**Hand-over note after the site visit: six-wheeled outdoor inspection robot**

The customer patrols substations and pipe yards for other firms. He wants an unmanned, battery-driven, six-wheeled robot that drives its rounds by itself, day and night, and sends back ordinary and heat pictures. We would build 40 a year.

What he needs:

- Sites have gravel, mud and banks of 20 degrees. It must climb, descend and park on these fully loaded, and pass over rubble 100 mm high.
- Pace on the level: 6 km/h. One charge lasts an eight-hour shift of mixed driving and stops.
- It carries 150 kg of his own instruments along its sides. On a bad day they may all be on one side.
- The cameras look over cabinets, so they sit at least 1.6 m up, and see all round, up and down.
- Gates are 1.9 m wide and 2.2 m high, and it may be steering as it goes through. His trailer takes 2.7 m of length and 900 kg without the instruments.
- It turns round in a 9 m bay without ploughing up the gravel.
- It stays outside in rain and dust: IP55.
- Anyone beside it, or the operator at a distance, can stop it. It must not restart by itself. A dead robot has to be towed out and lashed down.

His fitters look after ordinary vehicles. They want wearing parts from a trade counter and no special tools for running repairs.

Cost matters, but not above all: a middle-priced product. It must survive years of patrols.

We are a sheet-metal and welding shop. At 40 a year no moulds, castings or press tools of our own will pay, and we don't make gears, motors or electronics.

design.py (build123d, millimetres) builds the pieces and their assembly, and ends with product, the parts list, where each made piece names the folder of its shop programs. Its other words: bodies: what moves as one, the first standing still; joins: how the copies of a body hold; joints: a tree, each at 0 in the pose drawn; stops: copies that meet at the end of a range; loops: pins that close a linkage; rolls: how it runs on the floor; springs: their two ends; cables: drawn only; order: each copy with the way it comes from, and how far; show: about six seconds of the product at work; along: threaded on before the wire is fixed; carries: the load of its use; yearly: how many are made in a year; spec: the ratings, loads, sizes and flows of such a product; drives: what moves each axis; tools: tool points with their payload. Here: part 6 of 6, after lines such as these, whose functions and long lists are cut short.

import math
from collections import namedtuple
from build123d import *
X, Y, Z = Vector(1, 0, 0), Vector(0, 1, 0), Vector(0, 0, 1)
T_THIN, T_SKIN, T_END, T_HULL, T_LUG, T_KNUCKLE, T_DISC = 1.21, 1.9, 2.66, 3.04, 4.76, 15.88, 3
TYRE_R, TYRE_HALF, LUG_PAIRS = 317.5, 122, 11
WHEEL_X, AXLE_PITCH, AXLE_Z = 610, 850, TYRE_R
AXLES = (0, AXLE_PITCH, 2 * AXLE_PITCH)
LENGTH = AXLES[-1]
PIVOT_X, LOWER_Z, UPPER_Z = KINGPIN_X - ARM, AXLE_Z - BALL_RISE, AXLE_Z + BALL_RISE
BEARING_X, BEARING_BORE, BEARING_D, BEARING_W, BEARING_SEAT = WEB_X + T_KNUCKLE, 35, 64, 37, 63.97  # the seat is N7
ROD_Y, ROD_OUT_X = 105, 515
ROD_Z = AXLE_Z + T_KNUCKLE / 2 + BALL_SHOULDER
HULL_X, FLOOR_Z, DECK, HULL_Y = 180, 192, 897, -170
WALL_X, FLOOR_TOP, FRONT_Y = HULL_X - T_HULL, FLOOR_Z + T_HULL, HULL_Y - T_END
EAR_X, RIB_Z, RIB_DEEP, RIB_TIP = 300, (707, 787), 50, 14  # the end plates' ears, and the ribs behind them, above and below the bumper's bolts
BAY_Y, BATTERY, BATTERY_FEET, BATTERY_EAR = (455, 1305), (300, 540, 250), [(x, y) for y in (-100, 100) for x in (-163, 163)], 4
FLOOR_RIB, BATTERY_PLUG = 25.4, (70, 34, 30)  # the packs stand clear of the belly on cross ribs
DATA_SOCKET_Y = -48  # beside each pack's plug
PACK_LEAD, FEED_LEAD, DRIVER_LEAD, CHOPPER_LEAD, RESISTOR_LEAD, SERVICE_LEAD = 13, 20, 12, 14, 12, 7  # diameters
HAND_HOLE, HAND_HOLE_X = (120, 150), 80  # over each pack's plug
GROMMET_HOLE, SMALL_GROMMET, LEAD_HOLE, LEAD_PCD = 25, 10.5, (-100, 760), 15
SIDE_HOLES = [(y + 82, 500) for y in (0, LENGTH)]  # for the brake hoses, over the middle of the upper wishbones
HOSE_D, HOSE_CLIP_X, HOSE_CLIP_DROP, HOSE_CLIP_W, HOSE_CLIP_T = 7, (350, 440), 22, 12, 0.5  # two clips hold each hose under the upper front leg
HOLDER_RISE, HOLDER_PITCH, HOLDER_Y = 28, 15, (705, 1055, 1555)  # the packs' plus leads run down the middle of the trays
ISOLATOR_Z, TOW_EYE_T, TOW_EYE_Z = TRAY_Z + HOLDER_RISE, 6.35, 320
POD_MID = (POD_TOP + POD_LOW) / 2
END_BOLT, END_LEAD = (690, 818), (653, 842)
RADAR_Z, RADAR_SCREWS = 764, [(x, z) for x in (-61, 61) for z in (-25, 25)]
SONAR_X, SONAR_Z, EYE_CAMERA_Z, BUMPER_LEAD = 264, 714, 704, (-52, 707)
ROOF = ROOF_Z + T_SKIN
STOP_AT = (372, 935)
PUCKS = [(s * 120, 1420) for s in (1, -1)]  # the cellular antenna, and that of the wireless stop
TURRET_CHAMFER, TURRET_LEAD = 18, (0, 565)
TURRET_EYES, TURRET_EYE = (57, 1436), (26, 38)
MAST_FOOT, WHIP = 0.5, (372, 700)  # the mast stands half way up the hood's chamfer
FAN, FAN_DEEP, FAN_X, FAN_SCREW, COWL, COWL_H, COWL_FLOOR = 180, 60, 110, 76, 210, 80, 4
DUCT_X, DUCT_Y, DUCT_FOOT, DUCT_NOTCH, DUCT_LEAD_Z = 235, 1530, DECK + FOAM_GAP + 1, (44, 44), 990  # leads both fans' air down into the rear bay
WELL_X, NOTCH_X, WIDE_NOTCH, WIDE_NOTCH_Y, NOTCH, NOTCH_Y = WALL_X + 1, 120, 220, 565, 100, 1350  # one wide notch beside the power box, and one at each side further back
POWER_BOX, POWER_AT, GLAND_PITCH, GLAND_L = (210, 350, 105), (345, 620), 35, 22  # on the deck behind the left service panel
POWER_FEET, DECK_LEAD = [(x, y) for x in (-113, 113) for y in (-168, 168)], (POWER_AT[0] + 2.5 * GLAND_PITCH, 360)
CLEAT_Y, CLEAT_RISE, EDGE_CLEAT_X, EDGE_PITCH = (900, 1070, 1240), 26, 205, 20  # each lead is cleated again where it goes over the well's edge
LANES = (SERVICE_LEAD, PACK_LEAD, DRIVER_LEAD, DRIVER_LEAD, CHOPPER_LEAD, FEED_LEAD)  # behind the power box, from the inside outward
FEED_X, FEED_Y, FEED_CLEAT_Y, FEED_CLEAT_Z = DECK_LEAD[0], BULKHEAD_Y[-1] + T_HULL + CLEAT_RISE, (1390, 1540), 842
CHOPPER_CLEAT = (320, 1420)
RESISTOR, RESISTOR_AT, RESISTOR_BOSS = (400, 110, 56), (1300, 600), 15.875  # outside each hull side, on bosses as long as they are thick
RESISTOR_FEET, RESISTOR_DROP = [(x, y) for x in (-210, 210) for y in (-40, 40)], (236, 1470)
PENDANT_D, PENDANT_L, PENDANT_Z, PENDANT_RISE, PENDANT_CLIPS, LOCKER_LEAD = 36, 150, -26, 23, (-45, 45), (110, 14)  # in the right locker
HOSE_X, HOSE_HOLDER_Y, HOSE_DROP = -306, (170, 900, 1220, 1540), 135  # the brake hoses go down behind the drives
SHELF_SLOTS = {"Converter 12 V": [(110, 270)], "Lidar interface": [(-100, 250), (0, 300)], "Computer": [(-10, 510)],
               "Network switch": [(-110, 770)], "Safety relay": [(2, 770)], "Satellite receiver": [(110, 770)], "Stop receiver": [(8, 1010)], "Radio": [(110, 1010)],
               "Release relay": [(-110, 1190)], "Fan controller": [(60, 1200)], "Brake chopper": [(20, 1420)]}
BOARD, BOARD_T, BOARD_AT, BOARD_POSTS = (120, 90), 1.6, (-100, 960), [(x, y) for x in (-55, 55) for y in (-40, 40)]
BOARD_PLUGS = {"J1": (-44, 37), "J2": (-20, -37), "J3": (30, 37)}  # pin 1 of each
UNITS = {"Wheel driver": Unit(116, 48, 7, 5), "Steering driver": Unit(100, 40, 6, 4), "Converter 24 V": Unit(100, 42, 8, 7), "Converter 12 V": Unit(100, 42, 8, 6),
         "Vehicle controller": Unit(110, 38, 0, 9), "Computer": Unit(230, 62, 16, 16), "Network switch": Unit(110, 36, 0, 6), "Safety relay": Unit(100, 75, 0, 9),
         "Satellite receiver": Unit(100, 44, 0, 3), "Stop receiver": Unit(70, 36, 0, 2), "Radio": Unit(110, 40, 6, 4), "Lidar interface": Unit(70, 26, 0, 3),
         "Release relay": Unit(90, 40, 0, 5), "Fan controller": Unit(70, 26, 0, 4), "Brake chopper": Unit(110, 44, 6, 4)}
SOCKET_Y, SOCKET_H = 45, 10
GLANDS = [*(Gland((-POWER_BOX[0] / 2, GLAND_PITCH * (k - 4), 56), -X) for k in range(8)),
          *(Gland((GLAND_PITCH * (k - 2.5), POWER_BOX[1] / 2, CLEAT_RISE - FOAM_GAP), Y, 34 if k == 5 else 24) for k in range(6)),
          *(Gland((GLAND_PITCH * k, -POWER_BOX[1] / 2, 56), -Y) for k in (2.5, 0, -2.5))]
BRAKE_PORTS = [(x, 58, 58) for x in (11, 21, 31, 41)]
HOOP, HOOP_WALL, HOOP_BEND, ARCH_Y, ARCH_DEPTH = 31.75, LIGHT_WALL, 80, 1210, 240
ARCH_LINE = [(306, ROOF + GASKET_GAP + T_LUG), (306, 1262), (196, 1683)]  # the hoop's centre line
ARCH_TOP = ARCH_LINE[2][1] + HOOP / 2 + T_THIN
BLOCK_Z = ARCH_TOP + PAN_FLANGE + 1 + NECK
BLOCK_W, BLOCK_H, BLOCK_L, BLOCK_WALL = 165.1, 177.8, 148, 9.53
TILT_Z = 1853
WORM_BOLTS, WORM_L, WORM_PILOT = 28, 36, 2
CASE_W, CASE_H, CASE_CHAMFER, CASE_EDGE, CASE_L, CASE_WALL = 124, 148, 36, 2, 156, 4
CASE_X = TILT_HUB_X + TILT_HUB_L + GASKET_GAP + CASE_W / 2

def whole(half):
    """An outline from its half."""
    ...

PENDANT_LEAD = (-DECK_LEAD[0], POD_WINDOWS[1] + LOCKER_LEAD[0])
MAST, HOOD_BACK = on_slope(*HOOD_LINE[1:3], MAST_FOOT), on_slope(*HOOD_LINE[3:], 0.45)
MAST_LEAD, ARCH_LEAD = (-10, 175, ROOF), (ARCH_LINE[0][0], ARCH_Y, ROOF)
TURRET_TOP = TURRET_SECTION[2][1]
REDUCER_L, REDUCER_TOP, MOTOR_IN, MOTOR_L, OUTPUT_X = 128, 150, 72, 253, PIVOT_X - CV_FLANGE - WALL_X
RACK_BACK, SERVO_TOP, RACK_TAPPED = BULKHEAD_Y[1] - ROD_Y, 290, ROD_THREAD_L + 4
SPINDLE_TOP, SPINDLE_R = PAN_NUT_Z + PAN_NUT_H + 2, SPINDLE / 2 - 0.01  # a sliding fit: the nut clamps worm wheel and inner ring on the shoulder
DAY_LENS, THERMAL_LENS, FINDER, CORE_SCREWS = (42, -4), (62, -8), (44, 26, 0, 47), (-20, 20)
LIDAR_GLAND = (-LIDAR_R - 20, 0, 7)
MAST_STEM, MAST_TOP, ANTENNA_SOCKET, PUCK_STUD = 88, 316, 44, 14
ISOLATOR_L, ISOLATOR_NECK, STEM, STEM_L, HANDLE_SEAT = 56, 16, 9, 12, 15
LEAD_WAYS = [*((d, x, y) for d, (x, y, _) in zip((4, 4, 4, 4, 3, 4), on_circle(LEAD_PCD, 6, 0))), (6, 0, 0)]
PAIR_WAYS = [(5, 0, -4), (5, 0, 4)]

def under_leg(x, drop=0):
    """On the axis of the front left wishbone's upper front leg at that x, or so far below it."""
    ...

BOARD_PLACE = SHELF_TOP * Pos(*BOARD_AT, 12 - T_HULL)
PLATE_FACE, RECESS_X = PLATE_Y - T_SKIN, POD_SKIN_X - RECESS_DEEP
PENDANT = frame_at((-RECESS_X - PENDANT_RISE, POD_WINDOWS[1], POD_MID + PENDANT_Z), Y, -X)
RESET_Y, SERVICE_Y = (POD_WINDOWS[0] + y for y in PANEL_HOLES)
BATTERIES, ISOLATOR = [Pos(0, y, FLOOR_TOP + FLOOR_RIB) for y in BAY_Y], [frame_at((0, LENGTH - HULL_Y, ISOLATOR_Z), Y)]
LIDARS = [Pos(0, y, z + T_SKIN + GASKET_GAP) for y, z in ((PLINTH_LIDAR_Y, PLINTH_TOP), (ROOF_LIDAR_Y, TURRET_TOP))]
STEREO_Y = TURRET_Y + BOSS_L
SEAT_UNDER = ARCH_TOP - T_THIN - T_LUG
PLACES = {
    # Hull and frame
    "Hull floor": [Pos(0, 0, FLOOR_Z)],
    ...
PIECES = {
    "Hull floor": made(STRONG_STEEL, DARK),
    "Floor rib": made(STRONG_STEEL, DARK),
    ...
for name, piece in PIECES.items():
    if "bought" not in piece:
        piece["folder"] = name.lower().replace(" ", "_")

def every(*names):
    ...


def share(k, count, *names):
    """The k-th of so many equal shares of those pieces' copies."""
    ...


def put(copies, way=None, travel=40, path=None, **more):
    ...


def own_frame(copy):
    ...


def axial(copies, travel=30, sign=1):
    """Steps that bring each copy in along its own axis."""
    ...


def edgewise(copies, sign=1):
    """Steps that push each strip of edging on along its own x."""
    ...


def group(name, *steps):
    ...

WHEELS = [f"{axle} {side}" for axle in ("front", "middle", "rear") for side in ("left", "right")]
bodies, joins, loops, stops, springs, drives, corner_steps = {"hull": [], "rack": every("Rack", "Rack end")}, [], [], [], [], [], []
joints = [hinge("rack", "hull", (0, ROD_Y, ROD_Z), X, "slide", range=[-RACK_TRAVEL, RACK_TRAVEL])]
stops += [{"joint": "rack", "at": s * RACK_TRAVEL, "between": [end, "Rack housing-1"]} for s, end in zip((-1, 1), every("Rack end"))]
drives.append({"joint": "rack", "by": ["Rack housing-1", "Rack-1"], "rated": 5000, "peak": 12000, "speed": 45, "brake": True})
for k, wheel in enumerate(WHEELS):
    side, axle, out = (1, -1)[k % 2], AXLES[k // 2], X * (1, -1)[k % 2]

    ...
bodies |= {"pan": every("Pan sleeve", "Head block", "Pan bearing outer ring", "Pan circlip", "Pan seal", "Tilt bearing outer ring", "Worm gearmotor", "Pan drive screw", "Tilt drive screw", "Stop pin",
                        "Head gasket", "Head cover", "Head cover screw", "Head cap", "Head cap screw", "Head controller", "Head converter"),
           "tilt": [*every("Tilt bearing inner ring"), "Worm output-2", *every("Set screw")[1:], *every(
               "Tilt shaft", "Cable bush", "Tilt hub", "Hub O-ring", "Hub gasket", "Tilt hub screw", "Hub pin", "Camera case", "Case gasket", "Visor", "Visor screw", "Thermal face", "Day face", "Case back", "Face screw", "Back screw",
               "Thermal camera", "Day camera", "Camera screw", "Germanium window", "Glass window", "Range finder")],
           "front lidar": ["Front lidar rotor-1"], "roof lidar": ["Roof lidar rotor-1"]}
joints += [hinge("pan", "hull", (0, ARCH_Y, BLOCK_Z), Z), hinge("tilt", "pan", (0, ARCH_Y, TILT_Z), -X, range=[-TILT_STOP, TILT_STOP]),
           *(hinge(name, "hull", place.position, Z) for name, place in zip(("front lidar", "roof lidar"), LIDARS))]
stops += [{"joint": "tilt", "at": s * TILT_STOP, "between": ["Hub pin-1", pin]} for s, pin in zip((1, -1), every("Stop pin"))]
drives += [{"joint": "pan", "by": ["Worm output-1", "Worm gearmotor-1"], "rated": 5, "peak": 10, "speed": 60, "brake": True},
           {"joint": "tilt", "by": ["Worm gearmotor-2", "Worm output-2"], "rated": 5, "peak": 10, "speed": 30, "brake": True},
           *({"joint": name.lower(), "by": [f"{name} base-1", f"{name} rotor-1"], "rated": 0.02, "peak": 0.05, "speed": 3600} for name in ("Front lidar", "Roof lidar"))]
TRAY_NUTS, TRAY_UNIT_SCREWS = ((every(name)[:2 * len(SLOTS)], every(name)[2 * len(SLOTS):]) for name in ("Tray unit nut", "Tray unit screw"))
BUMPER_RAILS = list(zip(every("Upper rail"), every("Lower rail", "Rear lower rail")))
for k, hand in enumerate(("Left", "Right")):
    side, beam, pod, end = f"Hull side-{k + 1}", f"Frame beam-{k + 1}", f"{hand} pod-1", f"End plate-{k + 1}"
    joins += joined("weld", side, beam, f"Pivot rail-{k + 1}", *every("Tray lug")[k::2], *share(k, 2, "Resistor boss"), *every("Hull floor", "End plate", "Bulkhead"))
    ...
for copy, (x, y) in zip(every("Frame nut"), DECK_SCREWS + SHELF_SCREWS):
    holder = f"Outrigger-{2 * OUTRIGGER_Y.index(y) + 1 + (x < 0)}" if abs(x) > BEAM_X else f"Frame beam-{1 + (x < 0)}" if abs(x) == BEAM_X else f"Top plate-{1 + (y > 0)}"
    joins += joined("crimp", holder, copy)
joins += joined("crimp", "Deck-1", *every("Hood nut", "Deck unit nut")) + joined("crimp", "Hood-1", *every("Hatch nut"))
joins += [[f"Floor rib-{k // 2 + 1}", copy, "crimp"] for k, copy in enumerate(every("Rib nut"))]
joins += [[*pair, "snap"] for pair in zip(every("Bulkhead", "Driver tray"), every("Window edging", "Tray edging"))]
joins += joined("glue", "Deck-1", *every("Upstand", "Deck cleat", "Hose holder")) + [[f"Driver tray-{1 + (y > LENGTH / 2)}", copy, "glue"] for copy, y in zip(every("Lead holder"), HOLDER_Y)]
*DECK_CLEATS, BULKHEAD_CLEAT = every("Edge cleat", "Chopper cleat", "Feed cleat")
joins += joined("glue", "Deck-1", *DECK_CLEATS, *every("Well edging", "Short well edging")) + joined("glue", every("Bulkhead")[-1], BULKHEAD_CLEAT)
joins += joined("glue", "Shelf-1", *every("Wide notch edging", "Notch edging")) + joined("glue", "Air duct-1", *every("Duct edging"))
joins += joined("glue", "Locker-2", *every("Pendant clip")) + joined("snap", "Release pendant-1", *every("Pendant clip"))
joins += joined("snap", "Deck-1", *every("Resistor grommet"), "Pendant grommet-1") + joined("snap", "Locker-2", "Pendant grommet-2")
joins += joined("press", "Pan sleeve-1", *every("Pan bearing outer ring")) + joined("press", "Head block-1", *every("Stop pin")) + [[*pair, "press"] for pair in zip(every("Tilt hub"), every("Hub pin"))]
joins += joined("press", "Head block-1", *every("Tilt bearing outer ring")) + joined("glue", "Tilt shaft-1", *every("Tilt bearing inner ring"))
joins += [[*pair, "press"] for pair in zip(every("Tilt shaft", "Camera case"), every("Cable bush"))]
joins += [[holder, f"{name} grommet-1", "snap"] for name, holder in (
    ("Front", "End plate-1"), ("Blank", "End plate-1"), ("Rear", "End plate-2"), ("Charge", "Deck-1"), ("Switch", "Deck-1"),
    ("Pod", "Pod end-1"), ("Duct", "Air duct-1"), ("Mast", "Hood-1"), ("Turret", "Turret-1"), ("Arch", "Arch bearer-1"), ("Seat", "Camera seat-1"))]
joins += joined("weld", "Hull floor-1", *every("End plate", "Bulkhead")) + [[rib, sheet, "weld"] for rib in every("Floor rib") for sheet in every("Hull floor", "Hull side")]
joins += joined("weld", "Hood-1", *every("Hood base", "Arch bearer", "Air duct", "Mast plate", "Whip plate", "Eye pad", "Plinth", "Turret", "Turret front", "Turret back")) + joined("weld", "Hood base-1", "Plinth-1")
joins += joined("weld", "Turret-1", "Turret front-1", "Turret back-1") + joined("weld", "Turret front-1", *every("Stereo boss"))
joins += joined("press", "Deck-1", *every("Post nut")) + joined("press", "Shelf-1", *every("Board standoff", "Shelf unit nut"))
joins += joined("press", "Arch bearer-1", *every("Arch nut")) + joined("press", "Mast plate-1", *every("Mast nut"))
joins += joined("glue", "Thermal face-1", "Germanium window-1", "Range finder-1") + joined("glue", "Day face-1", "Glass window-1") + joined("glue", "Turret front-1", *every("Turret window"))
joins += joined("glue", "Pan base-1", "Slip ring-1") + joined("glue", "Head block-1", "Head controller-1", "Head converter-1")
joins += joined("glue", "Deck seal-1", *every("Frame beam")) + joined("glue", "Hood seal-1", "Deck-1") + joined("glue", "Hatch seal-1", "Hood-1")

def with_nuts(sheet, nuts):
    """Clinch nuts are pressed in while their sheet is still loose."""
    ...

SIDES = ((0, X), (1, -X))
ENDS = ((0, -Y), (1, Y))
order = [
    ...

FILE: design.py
    *(step for k in (0, 1) for step in (
        group(f"tray {k + 1}", put(f"Driver tray-{k + 1}"), *axial(TRAY_NUTS[k], 10), put(f"Tray edging-{k + 1}", Z), put((every("Lead holder")[:1], every("Lead holder")[1:])[k], Z),
              put((every("Wheel driver")[:4] + every("Steering driver"), every("Wheel driver")[4:] + every("Converter 24 V", "Vehicle controller"))[k], Z),
              *axial(TRAY_UNIT_SCREWS[k])), put(f"@tray {k + 1}", Z, 400))),
    *axial(every("Tray screw")), *axial(every("Reset button", "Release socket", "Charge socket", "Key switch"), 60), *axial(every("Panel nut"), 32), *axial(every("Blank grommet", "Rail grommet"), 12, -1),
    # nose, shrouds, deck and bumpers
    put("Left shroud-1", X, 500), put("Right shroud-1", -X, 500), *axial(every("Shroud screw")),
    group("nose", put("Nose-1"), *(put(f"{hand} {part}-1", out) for part in ("cheek", "temple", "skirt") for (_, out), hand in zip(SIDES, ("Left", "Right")))),
    put("@nose", -Y, 100), *axial(every("Nose screw")),
    group("deck", put("Deck-1"), *axial(every("Post nut"), 10), *(put(f"{part}-{k + 1}", out, 240) for part in ("End band", "Fascia") for k, out in ENDS),
          put(every("Fascia pad"), -Z, 100), put(every("Hood nut", "Deck unit nut"), Z, 20), put(every("Upstand", "Deck cleat", "Hose holder") + DECK_CLEATS, Z),
          *edgewise(every("Well edging", "Short well edging"), -1)),
    put(BULKHEAD_CLEAT, path=[Y * 15, Z * 80]), put("Deck seal-1", Z), put("@deck", Z, 240), *axial(every("Deck screw")), put(every("Power box", "Brake actuator"), Z), *axial(every("Deck unit screw")),
    *axial(every("Hose grommet", "Charge grommet", "Switch grommet", "Resistor grommet", "Pendant grommet", "Front grommet", "Rear grommet"), 12, -1),
    put(every("Pendant clip"), -X, 60), put("Release pendant-1", -X, 60),
    *(step for k, out in ENDS for step in (
        with_nuts(f"Bumper plate-{k + 1}", share(k, 2, "Radar nut")),
        group(f"bumper {k + 1}", put(share(k, 2, "Rail foot")), put(BUMPER_RAILS[k], out), put(share(k, 2, "Bumper stay"), out, 140), put(f"@Bumper plate-{k + 1}", out), put(f"Plate grommet-{k + 1}", out),
              *axial(share(k, 2, "Radar", "Driving camera", "Sonar"), 40), *axial(share(k, 2, "Radar screw", "Driving camera nut", "Sonar nut"), 32)),
        put(f"@bumper {k + 1}", out, 250))),
    *(put(copy, path=[Plane(place).z_dir * 27, X * math.copysign(100, place.position.X), -Z * 120]) for copy, place in zip(every("Stay bolt"), PLACES["Stay bolt"])), *axial(every("Stay nut"), 18),
    *(step for copy in every("Rail bolt") for step in axial([copy], 28)),
    *(put(copy, path=[Plane(place).z_dir * 18, X * math.copysign(120, -place.position.X), -Z * 120]) for copy, place in zip(every("Rail nut"), PLACES["Rail nut"])), put("Pod grommet-1", -Y, 18),
    *(step for k, out in SIDES for step in (group(f"door {k + 1}", put(f"Pod door-{k + 1}"), put(f"Door handle-{k + 1}", out), *axial(share(k, 2, "Handle screw"))), put(f"@door {k + 1}", out))),
    *axial(every("Door screw")),
    group("shelf", put("Shelf-1"), put(every("Board standoff", "Shelf unit nut"), -Z, 15), *edgewise(every("Wide notch edging", "Notch edging")),
          put(every("Safety board", *SHELF_SLOTS), Z), *axial(every("Board screw", "Shelf unit screw"))),
    put("@shelf", Z), *axial(every("Shelf screw")),
    # the pan-tilt head
    *(group(f"camera {k + 1}", put(f"Tilt hub-{k + 1}"), *axial([f"Hub pin-{k + 1}"]), put(f"Hub O-ring-{k + 1}", out), put(f"Hub gasket-{k + 1}", out), put(f"Camera case-{k + 1}", out),
            put(f"Cable bush-{k + 2}", path=[out * 50, Y * 100]), *axial(share(k, 2, "Tilt hub screw")), put(f"Visor-{k + 1}", Z), *axial(share(k, 2, "Visor screw")),
            *axial(share(k, 2, "Case gasket")), group(f"face {k + 1}", put(face), put(panes, Y)), put(f"@face {k + 1}", -Y, 60), *axial(share(k, 2, "Face screw")),
            group(f"back {k + 1}", put(f"Case back-{k + 1}"), put(core, -Y), *axial(share(k, 2, "Camera screw"))), put(f"@back {k + 1}", Y, 250), *axial(share(k, 2, "Back screw")))
      for (k, out), face, panes, core in zip(SIDES, every("Thermal face", "Day face"), (every("Germanium window", "Range finder"), every("Glass window")), every("Thermal camera", "Day camera"))),
    group("pan sleeve", put("Pan sleeve-1"), put(every("Pan bearing outer ring", "Pan bearing inner ring"), -Z, 30), put("Pan circlip-1", -Z, 10), put("Pan seal-1", -Z, 15)),

    group("head", put("Head block-1"), put("@pan sleeve", -Z), *(put(share(k, 2, "Tilt bearing outer ring", "Tilt bearing inner ring"), out, 12) for k, out in SIDES),
          *axial(every("Stop pin")), put(every("Head controller", "Head converter"), Y, 150), put(share(0, 2, "Worm gearmotor", "Worm output"), path=[Z * 4, Y * 150]), *axial(every("Pan drive screw"), 40),
          group("pan base", put("Pan base-1"), put("Slip ring-1", Z)), put("@pan base", -Z, 100), put("Pan nut-1", path=[Z * 20, Y * 150]), *axial(["Set screw-1"]),
          put(share(1, 2, "Worm gearmotor", "Worm output"), path=[-X * 4, -Y * 150]), *axial(every("Tilt drive screw")), put("Tilt shaft-1", X, 200), *axial(["Set screw-2", "Cable bush-1"]),
          *(put(f"@camera {k + 1}", out) for k, out in SIDES), *axial(every("Set screw")[2:]), *axial(every("Head gasket")), *axial(every("Head cover")), *axial(every("Head cover screw")),
          put("Head cap-1", Z, 50), *axial(every("Head cap screw"))),
    group("arch", put(every("Arch foot")), put(every("Hoop"), Z), put("Camera seat-1", Z), put("Arch skin-1", Z, 450), put("Seat grommet-1", Z), put("@head", Z), *axial(every("Pan base screw"))),
    # the hood is welded, coated and fitted out
    with_nuts("Arch bearer-1", every("Arch nut")), with_nuts("Mast plate-1", every("Mast nut")),
    *(group(f"{hand} hood side", put(f"{hand} hood side-1"), *axial([f"Panel rim-{k + 1}"], sign=-1), *axial([f"Panel ledge-{k + 1}"], sign=-1)) for k, hand in enumerate(("Left", "Right"))),
    group("hood", put("Hood-1"), put("@Arch bearer-1", -Z), put("Air duct-1", -Z, 280), put("@Mast plate-1", -MAST.z_dir), put(every("Whip plate", "Eye pad"), -Z), put("Hood base-1", -Z),
          put("@Left hood side", X), put("@Right hood side", -X), put("Left wing-1", X), put("Right wing-1", -X),
          put("Plinth-1", -Y), put("Left plinth side-1", X - Y), put("Right plinth side-1", -X - Y), put("Turret-1", Z), put("Turret front-1", -Y), put(every("Stereo boss"), Y), put("Turret back-1", Y),
          *axial(every("Hatch nut", "Ledge nut")), put(every("Turret window"), path=[Y * 150, -Z * 600]), put("Stereo camera-1", path=[Y * 150, -Z * 600]), put(every("Stereo screw"), path=[Y * 130, -Z * 600]),
          put(every("Lidar pad"), Z), put(every("Front lidar base", "Front lidar window", "Front lidar cap", "Front lidar rotor"), Z), put(every("Roof lidar base", "Roof lidar window", "Roof lidar rotor"), Z), *axial(every("Lidar screw")),
          *axial(every("Mast foot", "Mast stem", "Mast pole", "Satellite antenna")), *axial(every("Mast screw")), *axial(every("Whip base", "Whip", "Whip tip")), *axial(every("Whip nut")),
          put(every("Stop button", "Cellular antenna", "Stop antenna", "Lifting eye"), Z), *axial(every("Stop nut", "Antenna nut", "Eye screw"), 32),
          put(every("Mast grommet", "Turret grommet"), Z, 10), *edgewise(every("Duct edging")), put("Duct grommet-1", -Y, 12),
          put(every("Fan"), -Z, 240), *axial(every("Fan cowl")), *axial(every("Fan screw"), 95),
          put(every("Foot gasket"), Z), put("@arch", Z), *axial(every("Arch screw"), 18), put("Arch grommet-1", Z, 15)),
    put(every("Hood seal"), Z), put("@hood", Z, 150), *axial(every("Hood screw", "Box post")),
    # the hood's leads are plugged in through the hatch
    group("hatch", put("Hatch-1"), put(every("Roof vent", "Vent filter mat"), Z), *axial(every("Vent screw"))),
    put("Hatch seal-1", Z), put("@hatch", Z), *axial(every("Hatch screw")), *axial(every("Panel seal")), *axial(every("Service panel")), *axial(every("Panel screw")),
    *(step for k, out in SIDES for step in (
        group(f"side box {k + 1}", put(f"Side box-{k + 1}"), *axial(share(k, 2, "Lid nut"), 8), put(f"Box lid-{k + 1}", out), *axial(share(k, 2, "Lid screw"))), put(f"@side box {k + 1}", Z, 110))),
    *axial(every("Box screw")),
    # wheels last
    *(put(share(k, 6, "Rim", "Tyre"), X * (1, -1)[k % 2], 200) for k in range(6)), *axial(every("Wheel nut"))]

TAKEN, REAR_GLAND, FRONT_GLANDS = {}, 8, (14, 15, 16)
RISERS = ((-NOTCH_X - x, NOTCH_Y + 10 * (row - 3.5)) for row in range(8) for x in (18, 36))


def plug(copy):
    """The next free way in a unit's socket."""
    unit, way = UNITS[copy.rsplit("-", 1)[0]], TAKEN.setdefault(copy, 0)
    TAKEN[copy] += 1
    return own_frame(copy).from_local_coords(((unit.w - 44) * (way / (unit.ways - 1) - 0.5), SOCKET_Y, unit.h + SOCKET_H))


def gland(k):
    return Plane(PLACES["Power box"][0]).from_local_coords(Vector(GLANDS[k].at) + GLANDS[k].way * GLAND_L)


def terminal(reference):
    return Plane(BOARD_PLACE).from_local_coords((*BOARD_PLUGS[reference], BOARD_T))


def run(points, radius, body="hull"):
    """Points and directions along a line of corners, each corner rounded."""
    points = [Vector(p) for p in points]
    ways = [(b - a).normalized() for a, b in zip(points, points[1:])]
    stations = [(points[0], ways[0])]
    for corner, before, after in zip(points[1:], ways, ways[1:]):
        tangent = max(radius * math.tan(math.radians(before.get_angle(after)) / 2), 2)
        stations += [(corner - before * tangent, before), (corner + after * tangent, after)]
    return [[body, [round(v, 1) for v in point], [round(v, 3) for v in way]] for point, way in [*stations, (points[-1], ways[-1])]]


def cable(d, *points, body="hull", colour="black", bend=4, then=()):
    return {"d": d, "finish": f"{colour} rubber", "through": [*run(points, bend * d, body), *then]}


def over(end, level):
    """From that level straight down to a socket."""
    return [(end.X, end.Y, level), end]


def bridge(d, start, end, level, *between, **more):
    """Rises from one socket, runs at that level, and comes down on another."""
    return cable(d, *over(start, level)[::-1], *((x, y, level) for x, y in between), *over(end, level), **more)


def through_notch(d, k, end, level, **more):
    """From an inner gland of the power box down through the shelf's wide notch, and at that level to a socket."""
    start, x = gland(k), NOTCH_X + 40
    return cable(d, start, (x, start.Y, start.Z), (x, start.Y, level), *over(end, level), bend=3, **more)


def along_deck(lane, end, level, **more):
    """From a rear gland of the power box through the cleats, down through the left notch, and on a slant to that level over a socket."""
    start, x, y = gland(REAR_GLAND + lane), NOTCH_X + 32, NOTCH_Y + EDGE_PITCH * (lane - 1.5)
    return cable(LANES[lane], start, (start.X, y, start.Z), (x, y, start.Z), (x, y, level + 110), *over(end, level), bend=3, **more)


def riser(below, above):
    """The next free way up through the right notch, from one level to another."""
    x, y = next(RISERS)
    return [(x, y, below), (x, y, above)]


def to_shelf(start, below, above, end, **more):
    """A signal lead from a socket on the rear tray to one over the deck."""
    return cable(5, *over(start, below)[::-1], *riser(below, above), *over(end, above), **more)


def lead_in(k):
    """One of the seven ways through the front grommet, from outside to over the steering servo."""
    x, z, _ = Vector(LEAD_HOLE) + Vector(LEAD_WAYS[k][1:])
    return [(x, FRONT_Y - 36, z), (x, HULL_Y + RIB_DEEP + 10, z), (x + 85, -50, z + 30), (x + 85, 104 + 4 * k, z + 30)]


def bumper_leads():
    """Radar, driving camera and both sonars, as far as the inside of the hull."""
    x, z = BUMPER_LEAD
    return [(4, [(-72, PLATE_FACE - 14, RADAR_Z - 12), (-72, PLATE_FACE - 26, z + 18), (x - 1.5, PLATE_FACE - 26, z + 1.5), (x - 1.5, PLATE_FACE + 16, z + 1.5), (-70, -245, 748), *lead_in(5)]),
            (3, [(-13, PLATE_FACE - 11, EYE_CAMERA_Z), (x + 2, PLATE_FACE - 16, z - 2), (x + 2, PLATE_FACE + 20, z - 2), (-100, -250, 740), *lead_in(4)]),
            *((4, [(s * SONAR_X, PLATE_FACE + 30, SONAR_Z), (s * SONAR_X, -235, SONAR_Z), *lead_in(k)]) for s, k in ((1, 0), (-1, 3)))]


# Supply, from two 51.2 V 100 Ah packs in parallel (10 kWh). Each has its own 250 A fuse ahead of a 350 A plug and leads of 50 mm2; from the 500 A isolator on the rear plate
# a feed of 120 mm2 runs to the power box's 500 A fuse, shunt and two 500 A contactors in series. All power leads are 125 C wire.
#   48 V drive rail, 500 A: six wheel drivers (40 A rated, 100 A peak, 2 x 6 mm2 and 60 A fuse each), the steering driver (20 A, 50 A peak, 2 x 4 mm2, 40 A fuse)
#     and the brake chopper (2 x 10 mm2, 100 A fuse), which stays joined to the drivers when the contactors open
#   48 V service rail, 20 A, after the relay that the key switch closes: both converters. The charge socket (60 V 30 A) feeds the packs through its own fuse
#   24 V, 20 A, from Converter 24 V: vehicle controller, brake actuator, safety relay and through it the stop receiver, safety board, computer, fan controller and both fans
#   12 V, 15 A, from Converter 12 V: switch, receiver, radio, and each lidar through its own interface box, 46 W in all; the computer gives 12 V to its own sensors
#   24 V, 3 A, twice in the head's cable from the computer: for the head's electronics, and by way of the safety relay for its motors
#   12 V, 2.5 A, from the Head converter, through the head controller's outlets: thermal camera, day camera and range finder, 11 W in all
# The robot draws 280 A at rated load, and 445 A at peak torque and full speed. The vehicle controller holds the sum to 400 A, and 450 A for 10 s; with one pack out, to half of that.
# Even all drivers' peaks at once, 670 A, are 335 A a plug. The controller reads charge, cell temperatures, limits and trips from each pack, and the shunt and the chopper, on its second CAN bus.
# The drivers are set to return 80 A at most in all, and the hydraulic brakes do the rest. What the packs refuse, the chopper burns from 59 V on in two resistors of 1.4 ohm: 84 A, 5 kW.
# Both fans blow in, 300 m3/h, down the duct into the rear bay, forward under the shelf through the bulkheads' windows, past every drive, driver and pack, up the front bay,
# and over the computer to the roof vent. With a tenth lost round the duct, air and skins take 120 W/K: 9 K over ambient in mud (1.1 kW), 18 K at rated output (2.2 kW).
# Each wheel motor and the steering servo have one hybrid cable (3 x 6 mm2 for a wheel's phases, brake, encoder) to their own driver, which has the brake's output.
# One bus cable (CAN, safe torque off and brake release) runs from the vehicle controller from driver to driver, and to the brake actuator.
# For towing, 24 V from outside at the release socket lift all seven spring brakes, the steering's too, over that cable, with the packs flat or isolated; but only through the release relay.
# Its coils are fed from the socket through the pendant and the third contact of each stop button: the brakes close when the grip is let go or clenched, a stop is pressed or a lead parts.
# Pan and tilt motors, with their encoders, and both cameras hang on the head controller, behind the slip ring.
# Radars, sonars, driving cameras and the stereo camera each have a lead to the computer; each lidar has one to its interface box, and that one to the switch.
# Each stop button, the stop receiver and the safety board's two watchdogs have a two-channel input of the safety relay, whose test pulses find a crushed lead or a stuck channel.
# Its four outputs feed one contactor each, the drivers' torque enable and the head's motors; when they open, the spring brakes close.
# They close again only when the reset button is pressed and let go, and only if both contactors' mirror contacts show them open.
# Power leads lie in cleats and pass edged openings; the ties that bundle the signal leads are left off
DRIVERS, ISOLATOR_BACK = every("Wheel driver"), ISOLATOR[0].position - Y * ISOLATOR_L
PLUS, MINUS, PACK_DATA = ([place.position + Vector(HAND_HOLE_X + x, y, BATTERY[2] + BATTERY_PLUG[2]) for place in BATTERIES]
                          for x, y in ((-BATTERY_PLUG[0] / 4, 0), (BATTERY_PLUG[0] / 4, 0), (0, DATA_SOCKET_Y)))
cables = [cable(PACK_LEAD, *over(pole, 600)[::-1], (x, pole.Y + 60, 600), (x, pole.Y + 150, ISOLATOR_Z), ISOLATOR_BACK + X * x, colour="red") for pole, x in zip(PLUS, (-HOLDER_PITCH / 2, HOLDER_PITCH / 2))]
CHOPPER_FEED, FEED = gland(REAR_GLAND + 4), gland(REAR_GLAND + 5)
CHARGE_GLAND, SERVICE_GLAND, KEY_GLAND = map(gland, FRONT_GLANDS)
cables += [cable(FEED_LEAD, FEED, (FEED_X, FEED_Y, FEED.Z), (0, FEED_Y, FEED.Z), (0, FEED_Y, ISOLATOR_Z + 24), ISOLATOR_BACK + Z * 24, colour="red", bend=3.5),
           through_notch(PACK_LEAD, 2, MINUS[0], 700), along_deck(1, MINUS[1], 700)]
cables += [through_notch(DRIVER_LEAD, k, plug(unit), level, colour="orange") for unit, k, level in zip(DRIVERS, (0, 1, 5, 4), (720, 740, 700, 720))]
cables.append(through_notch(8, 3, plug("Steering driver-1"), 756, colour="orange"))
cables += [along_deck(lane, plug(unit), level, colour="orange") for unit, lane, level in (("Converter 24 V-1", 0, 720), (DRIVERS[5], 2, 690), (DRIVERS[4], 3, 660))]
cables.append(cable(SERVICE_LEAD, SERVICE_GLAND, SERVICE_GLAND - Y * 50, (250, 340, 1020), *over(plug("Converter 12 V-1"), 1020), colour="orange"))

# The chopper's leads; those of the resistors, with the cores of their thermal switches, go down through the deck outside the hull
for s in (-1, 1):
    cables.append(bridge(RESISTOR_LEAD, plug("Brake chopper-1"), Vector(s * RESISTOR_DROP[0], RESISTOR_DROP[1], RESISTOR_AT[1] + RESISTOR[1] / 2 + GLAND_L), 1030, colour="orange"))
cables += [to_shelf(plug("Vehicle controller-1"), 740, 985, plug("Brake chopper-1"), colour="violet"),
           cable(CHOPPER_LEAD, CHOPPER_FEED, *((x, CHOPPER_CLEAT[1], z) for x, z in ((CHOPPER_FEED.X, FEED.Z), (285, FEED.Z), (170, 1005))), *over(plug("Brake chopper-1"), 1005), colour="orange", bend=3)]

# Motors, buses and the units' supplies
cables += [bridge(14, plug(driver), Plane(place).from_local_coords((0, 0, MOTOR_L)), 778, colour="orange") for driver, place in zip(DRIVERS, PLACES["Drive motor"])]
cables.append(bridge(8, plug("Steering driver-1"), Vector(0, ROD_Y, ROD_Z + SERVO_TOP), 690, colour="orange"))
BUS = ["Vehicle controller-1", *(DRIVERS[k] for k in (4, 5, 2, 3)), "Steering driver-1", DRIVERS[1], DRIVERS[0]]
for a, b, level in zip(BUS, BUS[1:], (620, 632, 765, 620, 632, 620, 632)):
    start, end = plug(a), plug(b)
    cables.append(bridge(5, start, end, level, *[((start.X + end.X) / 2, start.Y - 50)] * (start.Y == end.Y), colour="violet"))
BRAKE_UNIT = Plane(PLACES["Brake actuator"][0])
BRAKE_BUS, BRAKE_SUPPLY = (BRAKE_UNIT.from_local_coords((x, -46, 70)) for x in (-20, 20))
cables += [cable(5, *over(plug(DRIVERS[0]), 800)[::-1], *((NOTCH_X + 16, gland(0).Y, z) for z in (800, 1000)), *over(BRAKE_BUS, 1000), colour="violet"),
           bridge(5, PACK_DATA[0], plug("Vehicle controller-1"), 806, (0, 600), (0, 1060), colour="violet"), bridge(5, PACK_DATA[1], plug("Vehicle controller-1"), 602, colour="violet"),
           cable(5, *over(plug("Vehicle controller-1"), 733)[::-1], *riser(733, 1066), (gland(7).X - 40, gland(7).Y, 1066), gland(7) - X * 40, gland(7), colour="violet")]
cables += [to_shelf(plug("Vehicle controller-1"), below, above, end, colour=colour) for below, above, end, colour in (
    (726, 1031, plug("Network switch-1"), "blue"), (719, 971, terminal("J3"), "black"), (712, 1045, plug("Safety relay-1"), "yellow"))]
cables.append(bridge(5, plug("Converter 24 V-1"), plug("Vehicle controller-1"), 612))
cables += [to_shelf(plug("Converter 24 V-1"), below, above, end) for below, above, end in (
    (705, 1038, BRAKE_SUPPLY), (698, 1010, plug("Computer-1")), (691, 964, terminal("J1")), (684, 1059, plug("Safety relay-1")), (677, 978, plug("Fan controller-1")))]
cables += [bridge(5, plug(a), plug(b), level, colour=colour) for a, b, level, colour in (
    *(("Converter 12 V-1", unit, level, "black") for unit, level in zip(every("Lidar interface", "Network switch", "Satellite receiver", "Radio"), (978, 986, 985, 992, 1010))),
    *((unit, "Network switch-1", level, "blue") for unit, level in zip(every("Lidar interface", "Computer", "Radio"), (992, 1007, 1017, 1024))),
    ("Satellite receiver-1", "Computer-1", 1003, "blue"), ("Fan controller-1", "Computer-1", 1017, "blue"))]
cables.append(bridge(5, plug("Safety relay-1"), terminal("J2"), 1010))
cables += [bridge(5, plug("Safety relay-1"), plug(unit), level, colour="yellow") for unit, level in zip(every("Stop receiver", "Computer"), (1052, 1031))]
cables.append(cable(5, gland(6), gland(6) - X * 40, (gland(6).X - 40, gland(6).Y, 1045), *over(plug("Safety relay-1"), 1045), colour="yellow"))
for x, (_, _, z) in zip((-FAN_X, FAN_X), PAIR_WAYS):
    hub, level = HOOD_BACK.from_local_coords((x, 0, -T_SKIN - FAN_DEEP)), DUCT_LEAD_Z + z
    cables.append(cable(5, hub, hub - HOOD_BACK.z_dir * 36, (0, DUCT_Y + 40, level), (0, DUCT_Y - 100, level), *over(plug("Fan controller-1"), level)))

# From the pods, up through the deck; the reset button's lead runs round the outside of the fascia, where a fault in it can only prevent a start
PANEL_BACK, (LEAD_X, LEAD_Y) = RECESS_X - 30, DECK_LEAD
cables += [cable(4, (PANEL_BACK, RESET_Y, POD_MID), (590, RESET_Y, POD_MID), (590, 160, END_LEAD[1]), (END_LEAD[0], 105, END_LEAD[1]), (END_LEAD[0], -60, END_LEAD[1]), (662, -186, 830),
                 (560, -186, 762), (478, -186, 738), (400, -186, 778), (292, -186, 820), (60, -205, 815), *lead_in(1), (*lead_in(1)[-1][:2], 1040), *over(plug("Safety relay-1"), 1040), bend=6),
           cable(5, (-PANEL_BACK, RESET_Y, POD_MID), (-570, RESET_Y, POD_MID), (-LEAD_X, LEAD_Y - 4, POD_MID), (-LEAD_X, LEAD_Y - 4, 925), (20 - LEAD_X, LEAD_Y + 30, 925), (20 - LEAD_X, 1060, 925), (-370, 1120, 992),
                 *over(plug("Release relay-1"), 992)),
           cable(5, (-PANEL_BACK, SERVICE_Y, POD_MID), (-LEAD_X, LEAD_Y + 4, POD_MID), (-LEAD_X, LEAD_Y + 4, KEY_GLAND.Z), (KEY_GLAND.X, LEAD_Y + 4, KEY_GLAND.Z), KEY_GLAND),
           cable(12, (PANEL_BACK, SERVICE_Y, POD_MID), (LEAD_X, LEAD_Y, POD_MID), (LEAD_X, LEAD_Y, CHARGE_GLAND.Z), CHARGE_GLAND, colour="orange", bend=3)]

GRIP_END, LOCKER_Z = PENDANT.position - Y * PENDANT_L / 2, POD_MID + LOCKER_LEAD[1]
cables += [cable(5, GRIP_END, GRIP_END - Y * 50, (GRIP_END.X, GRIP_END.Y - 50, LOCKER_Z), (GRIP_END.X, PENDANT_LEAD[1], LOCKER_Z), (*PENDANT_LEAD, LOCKER_Z), (*PENDANT_LEAD, 1000),
                 *over(plug("Release relay-1"), 1000), bend=3, colour="yellow"),
           to_shelf(plug(DRIVERS[5]), 670, 1000, plug("Release relay-1"), colour="yellow")]

# From the bumpers, the hood and the arch
for k, (d, way) in enumerate(bumper_leads()):
    rear = [(-x, LENGTH - y, z) for x, y, z in way[:-2]] + [(-way[-1][0] - 50, y, way[-1][2]) for y in (LENGTH + 50, DUCT_Y - 40)]
    cables += [cable(d, *way, (*way[-1][:2], 1046 + 5 * k), *over(plug("Computer-1"), 1046 + 5 * k)), cable(d, *rear, *riser(rear[-1][2], 1072 + 4 * k), *over(plug("Computer-1"), 1072 + 4 * k))]
FRONT_GLAND, ROOF_GLAND = (place.position + Vector(LIDAR_GLAND) for place in LIDARS)
for d, k, shift, unit, level in ((6, 6, Vector(0, -2, 0), "Lidar interface-1", 1020), (4, 2, Vector(-7, 3, 2), "Computer-1", 1097)):
    drop = [Vector(p) + shift for p in ((-126, -102, 976), (-128, -186, 964), (-112, -196, 860))]
    cables.append(cable(d, FRONT_GLAND + Y * shift.Y, *drop, *lead_in(k), (*lead_in(k)[-1][:2], level), *over(plug(unit), level)))
cables += [cable(6, ROOF_GLAND, ROOF_GLAND - X * 34, (-105, 540, TURRET_TOP + 30), (*TURRET_LEAD, TURRET_TOP + 36), (*TURRET_LEAD, 1104), *over(plug("Lidar interface-2"), 1104)),
           cable(4, (0, STEREO_Y + 20, TURRET_EYES[1]), (0, 420, TURRET_EYES[1]), (0, 420, 1111), *over(plug("Computer-1"), 1111)),
           cable(5, *(MAST.from_local_coords((ANTENNA_SOCKET, 0, MAST_TOP - z)) for z in (4, 45)), (20, 30, 1370), (*MAST_LEAD[:2], ROOF + 35), (*MAST_LEAD[:2], 1118), *over(plug("Satellite receiver-1"), 1118), bend=8),
           bridge(5, Vector(*WHIP, ROOF - 24), plug("Radio-1"), 1060)]
cables += [bridge(5, Vector(*p, ROOF - PUCK_STUD), plug(unit), 1100) for p, unit in zip(PUCKS, every("Radio", "Stop receiver"))]
cables += [bridge(5, Vector(x, y + shift, ROOF - 30), plug(unit), level, colour="yellow")
           for x, y in whole([STOP_AT])[::-1] for unit, shift, level in (("Safety relay-1", -4, 1135), ("Release relay-1", 4, 1112))]
SLIP_RING_Z, (ARCH_FOOT_X, _), (_, ARCH_KNEE_Z), (ARCH_TOP_X, _) = ARCH_TOP + SPINDLE_TOP, *ARCH_LINE
cables.append(cable(6, *over(plug("Computer-1"), 1126)[::-1], (ARCH_FOOT_X, ARCH_Y, 1126), (ARCH_FOOT_X, ARCH_Y, ARCH_KNEE_Z), (ARCH_TOP_X + 8, ARCH_Y, SEAT_UNDER - 26), (0, ARCH_Y, SEAT_UNDER - 26), (0, ARCH_Y, SLIP_RING_Z - 24)))

# In the head, behind the slip ring; the cameras' leads make three quarters of a wide turn round the tilt shaft, and run out through it
HEAD_PLUG = Vector(-BLOCK_W / 2 + BLOCK_WALL + 20, ARCH_Y, BLOCK_Z + 76)
cables += [cable(3, (0, ARCH_Y, SLIP_RING_Z + 6), (0, ARCH_Y, SLIP_RING_Z + 22), HEAD_PLUG, body="pan"),
           cable(3, HEAD_PLUG - Y * 12, HEAD_PLUG + Vector(11, -12, 0), (HEAD_PLUG.X + 11, ARCH_Y - 12, BLOCK_Z + BLOCK_WALL + 16), body="pan", bend=3),
           cable(3, HEAD_PLUG + Y * 8, (30, ARCH_Y + 44, HEAD_PLUG.Z), (30, ARCH_Y + 44, BLOCK_Z + BLOCK_WALL + WORM_L - 0.5), body="pan"),
           cable(3, HEAD_PLUG - Y * 24, (0, ARCH_Y - 44, HEAD_PLUG.Z), (BLOCK_W / 2 - BLOCK_WALL - WORM_L + 0.5, ARCH_Y - 44, HEAD_PLUG.Z), body="pan"),
           cable(3, *((CASE_X, ARCH_Y + y, TILT_Z + z) for y, z in ((20, THERMAL_LENS[1] + 32), (20, FINDER[3]), (50 - CASE_L / 2, FINDER[3]))), body="tilt")]
for s in (1, -1):
    shaft = [(x * s, ARCH_Y + y, TILT_Z + 2 * s) for x, y in ((-1, 22), (0, -1), (CASE_X - 28, -1))]
    loop = [(x + 3 * s, ARCH_Y + y, TILT_Z + z) for x, y, z in ((-30, 20 + 4 * s, -45), (-30, -34, -32), (-22, -34, 36), (-10, 46, 36), (-6, 46, 12))]
    cables.append(cable(3, HEAD_PLUG + Y * (20 + 4 * s), *loop, body="pan", then=run(shaft, 9, "tilt")))

# Brake hoses, from the master cylinder to the front and rear calipers. Each leaves the hull behind the strut, well away from skirt and shroud, and is clipped under the upper front leg.
# From the outer clip to the caliper it is 250 long, in a spiral guard; full lock with full droop puts those two 232 apart
for k, port in zip((1, 0, 5, 4), BRAKE_PORTS):
    s, axle, (y, z), start = (1, -1)[k % 2], AXLES[k // 2], SIDE_HOLES[k // 4], BRAKE_UNIT.from_local_coords(port)
    level, lane, drop, held = start.Z + 55, HOSE_X + s * HOLDER_PITCH / 2, s * HOSE_DROP, DECK + HOLDER_RISE
    if axle:
        turn_y = FEED_Y - s * HOLDER_PITCH / 2
        inside = [(lane, start.Y + 70, level), (lane, HOSE_HOLDER_Y[1] - 60, held), (lane, turn_y, held), (-160, turn_y, held), (drop, y - 40, held), (drop, y - 40, 850), (drop, y, 790)]
    else:
        turn_y = y + s * HOLDER_PITCH / 2
        inside = [(start.X, 340, level), (lane, HOSE_HOLDER_Y[0] + 50, held), (lane, turn_y, held), (drop, turn_y, held)]

    def at_wheel(*points):
        return [(s * p.X, axle + p.Y, p.Z) for p in map(Vector, points)]

    on_arm = run(at_wheel(*(under_leg(x, HOSE_CLIP_DROP) for x in (HOSE_CLIP_X[0] - HOSE_CLIP_W, HOSE_CLIP_X[1] + HOSE_CLIP_W / 2))), 0, f"{WHEELS[k]} upper arm")
    on_knuckle = run(at_wheel((497, -20, 398), (506, -112, 370), (570, -108, 343), (BEARING_X + 12, -108, AXLE_Z + 8)), 45, f"{WHEELS[k]} knuckle")
    cables.append(cable(HOSE_D, *over(start, level)[::-1], *inside, (drop, y, z), (s * 272, y, z), (s * 276, y, UPPER_Z + 15), then=on_arm + on_knuckle))

PAYLOAD = 150
ADVANCE = {"roll": round(math.pi * TYRE_R, 1), **{f"{wheel} drive": 180 for wheel in WHEELS}}

product = {
    "name": "Six-wheeled outdoor inspection robot",
    "yearly": 40,
    "pieces": PIECES, "bodies": bodies, "joins": joins, "joints": joints, "loops": loops, "stops": stops, "springs": springs, "drives": drives, "cables": cables, "order": order,
    "rolls": {"along": [0, -1, 0], "wheels": [[f"{wheel} wheel", f"Tyre-{k + 1}"] for k, wheel in enumerate(WHEELS)]},
    "carries": [{"on": every("Left pod", "Right pod"), "newtons": round(9.81 * PAYLOAD)}],
    "tools": [{"on": "Deck-1", "at": [0, LENGTH / 2, DECK], "payload_kg": PAYLOAD}],
    "show": [{"move": {**ADVANCE, "front lidar": 720, "roof lidar": 720}, "seconds": 1.5},
             {"move": {**ADVANCE, "rack": 45, "pan": 70, "tilt": 25}, "seconds": 1.2},
             {"move": {**ADVANCE, "rack": -45, "pan": -110, "tilt": -20}, "seconds": 1.5},
             {"move": {**ADVANCE, "rack": 0, "pan": 0, "tilt": 0, "front left lower arm": 14, "front right lower arm": 6}, "seconds": 1},
             {"move": {**ADVANCE, "rack": 0, "front left lower arm": 0, "front right lower arm": 0}, "seconds": 0.8}],
    "spec": {"grams": 650000, "volts": 51.2, "watts": 1000, "ip": 55, "run_hours": 8},
}
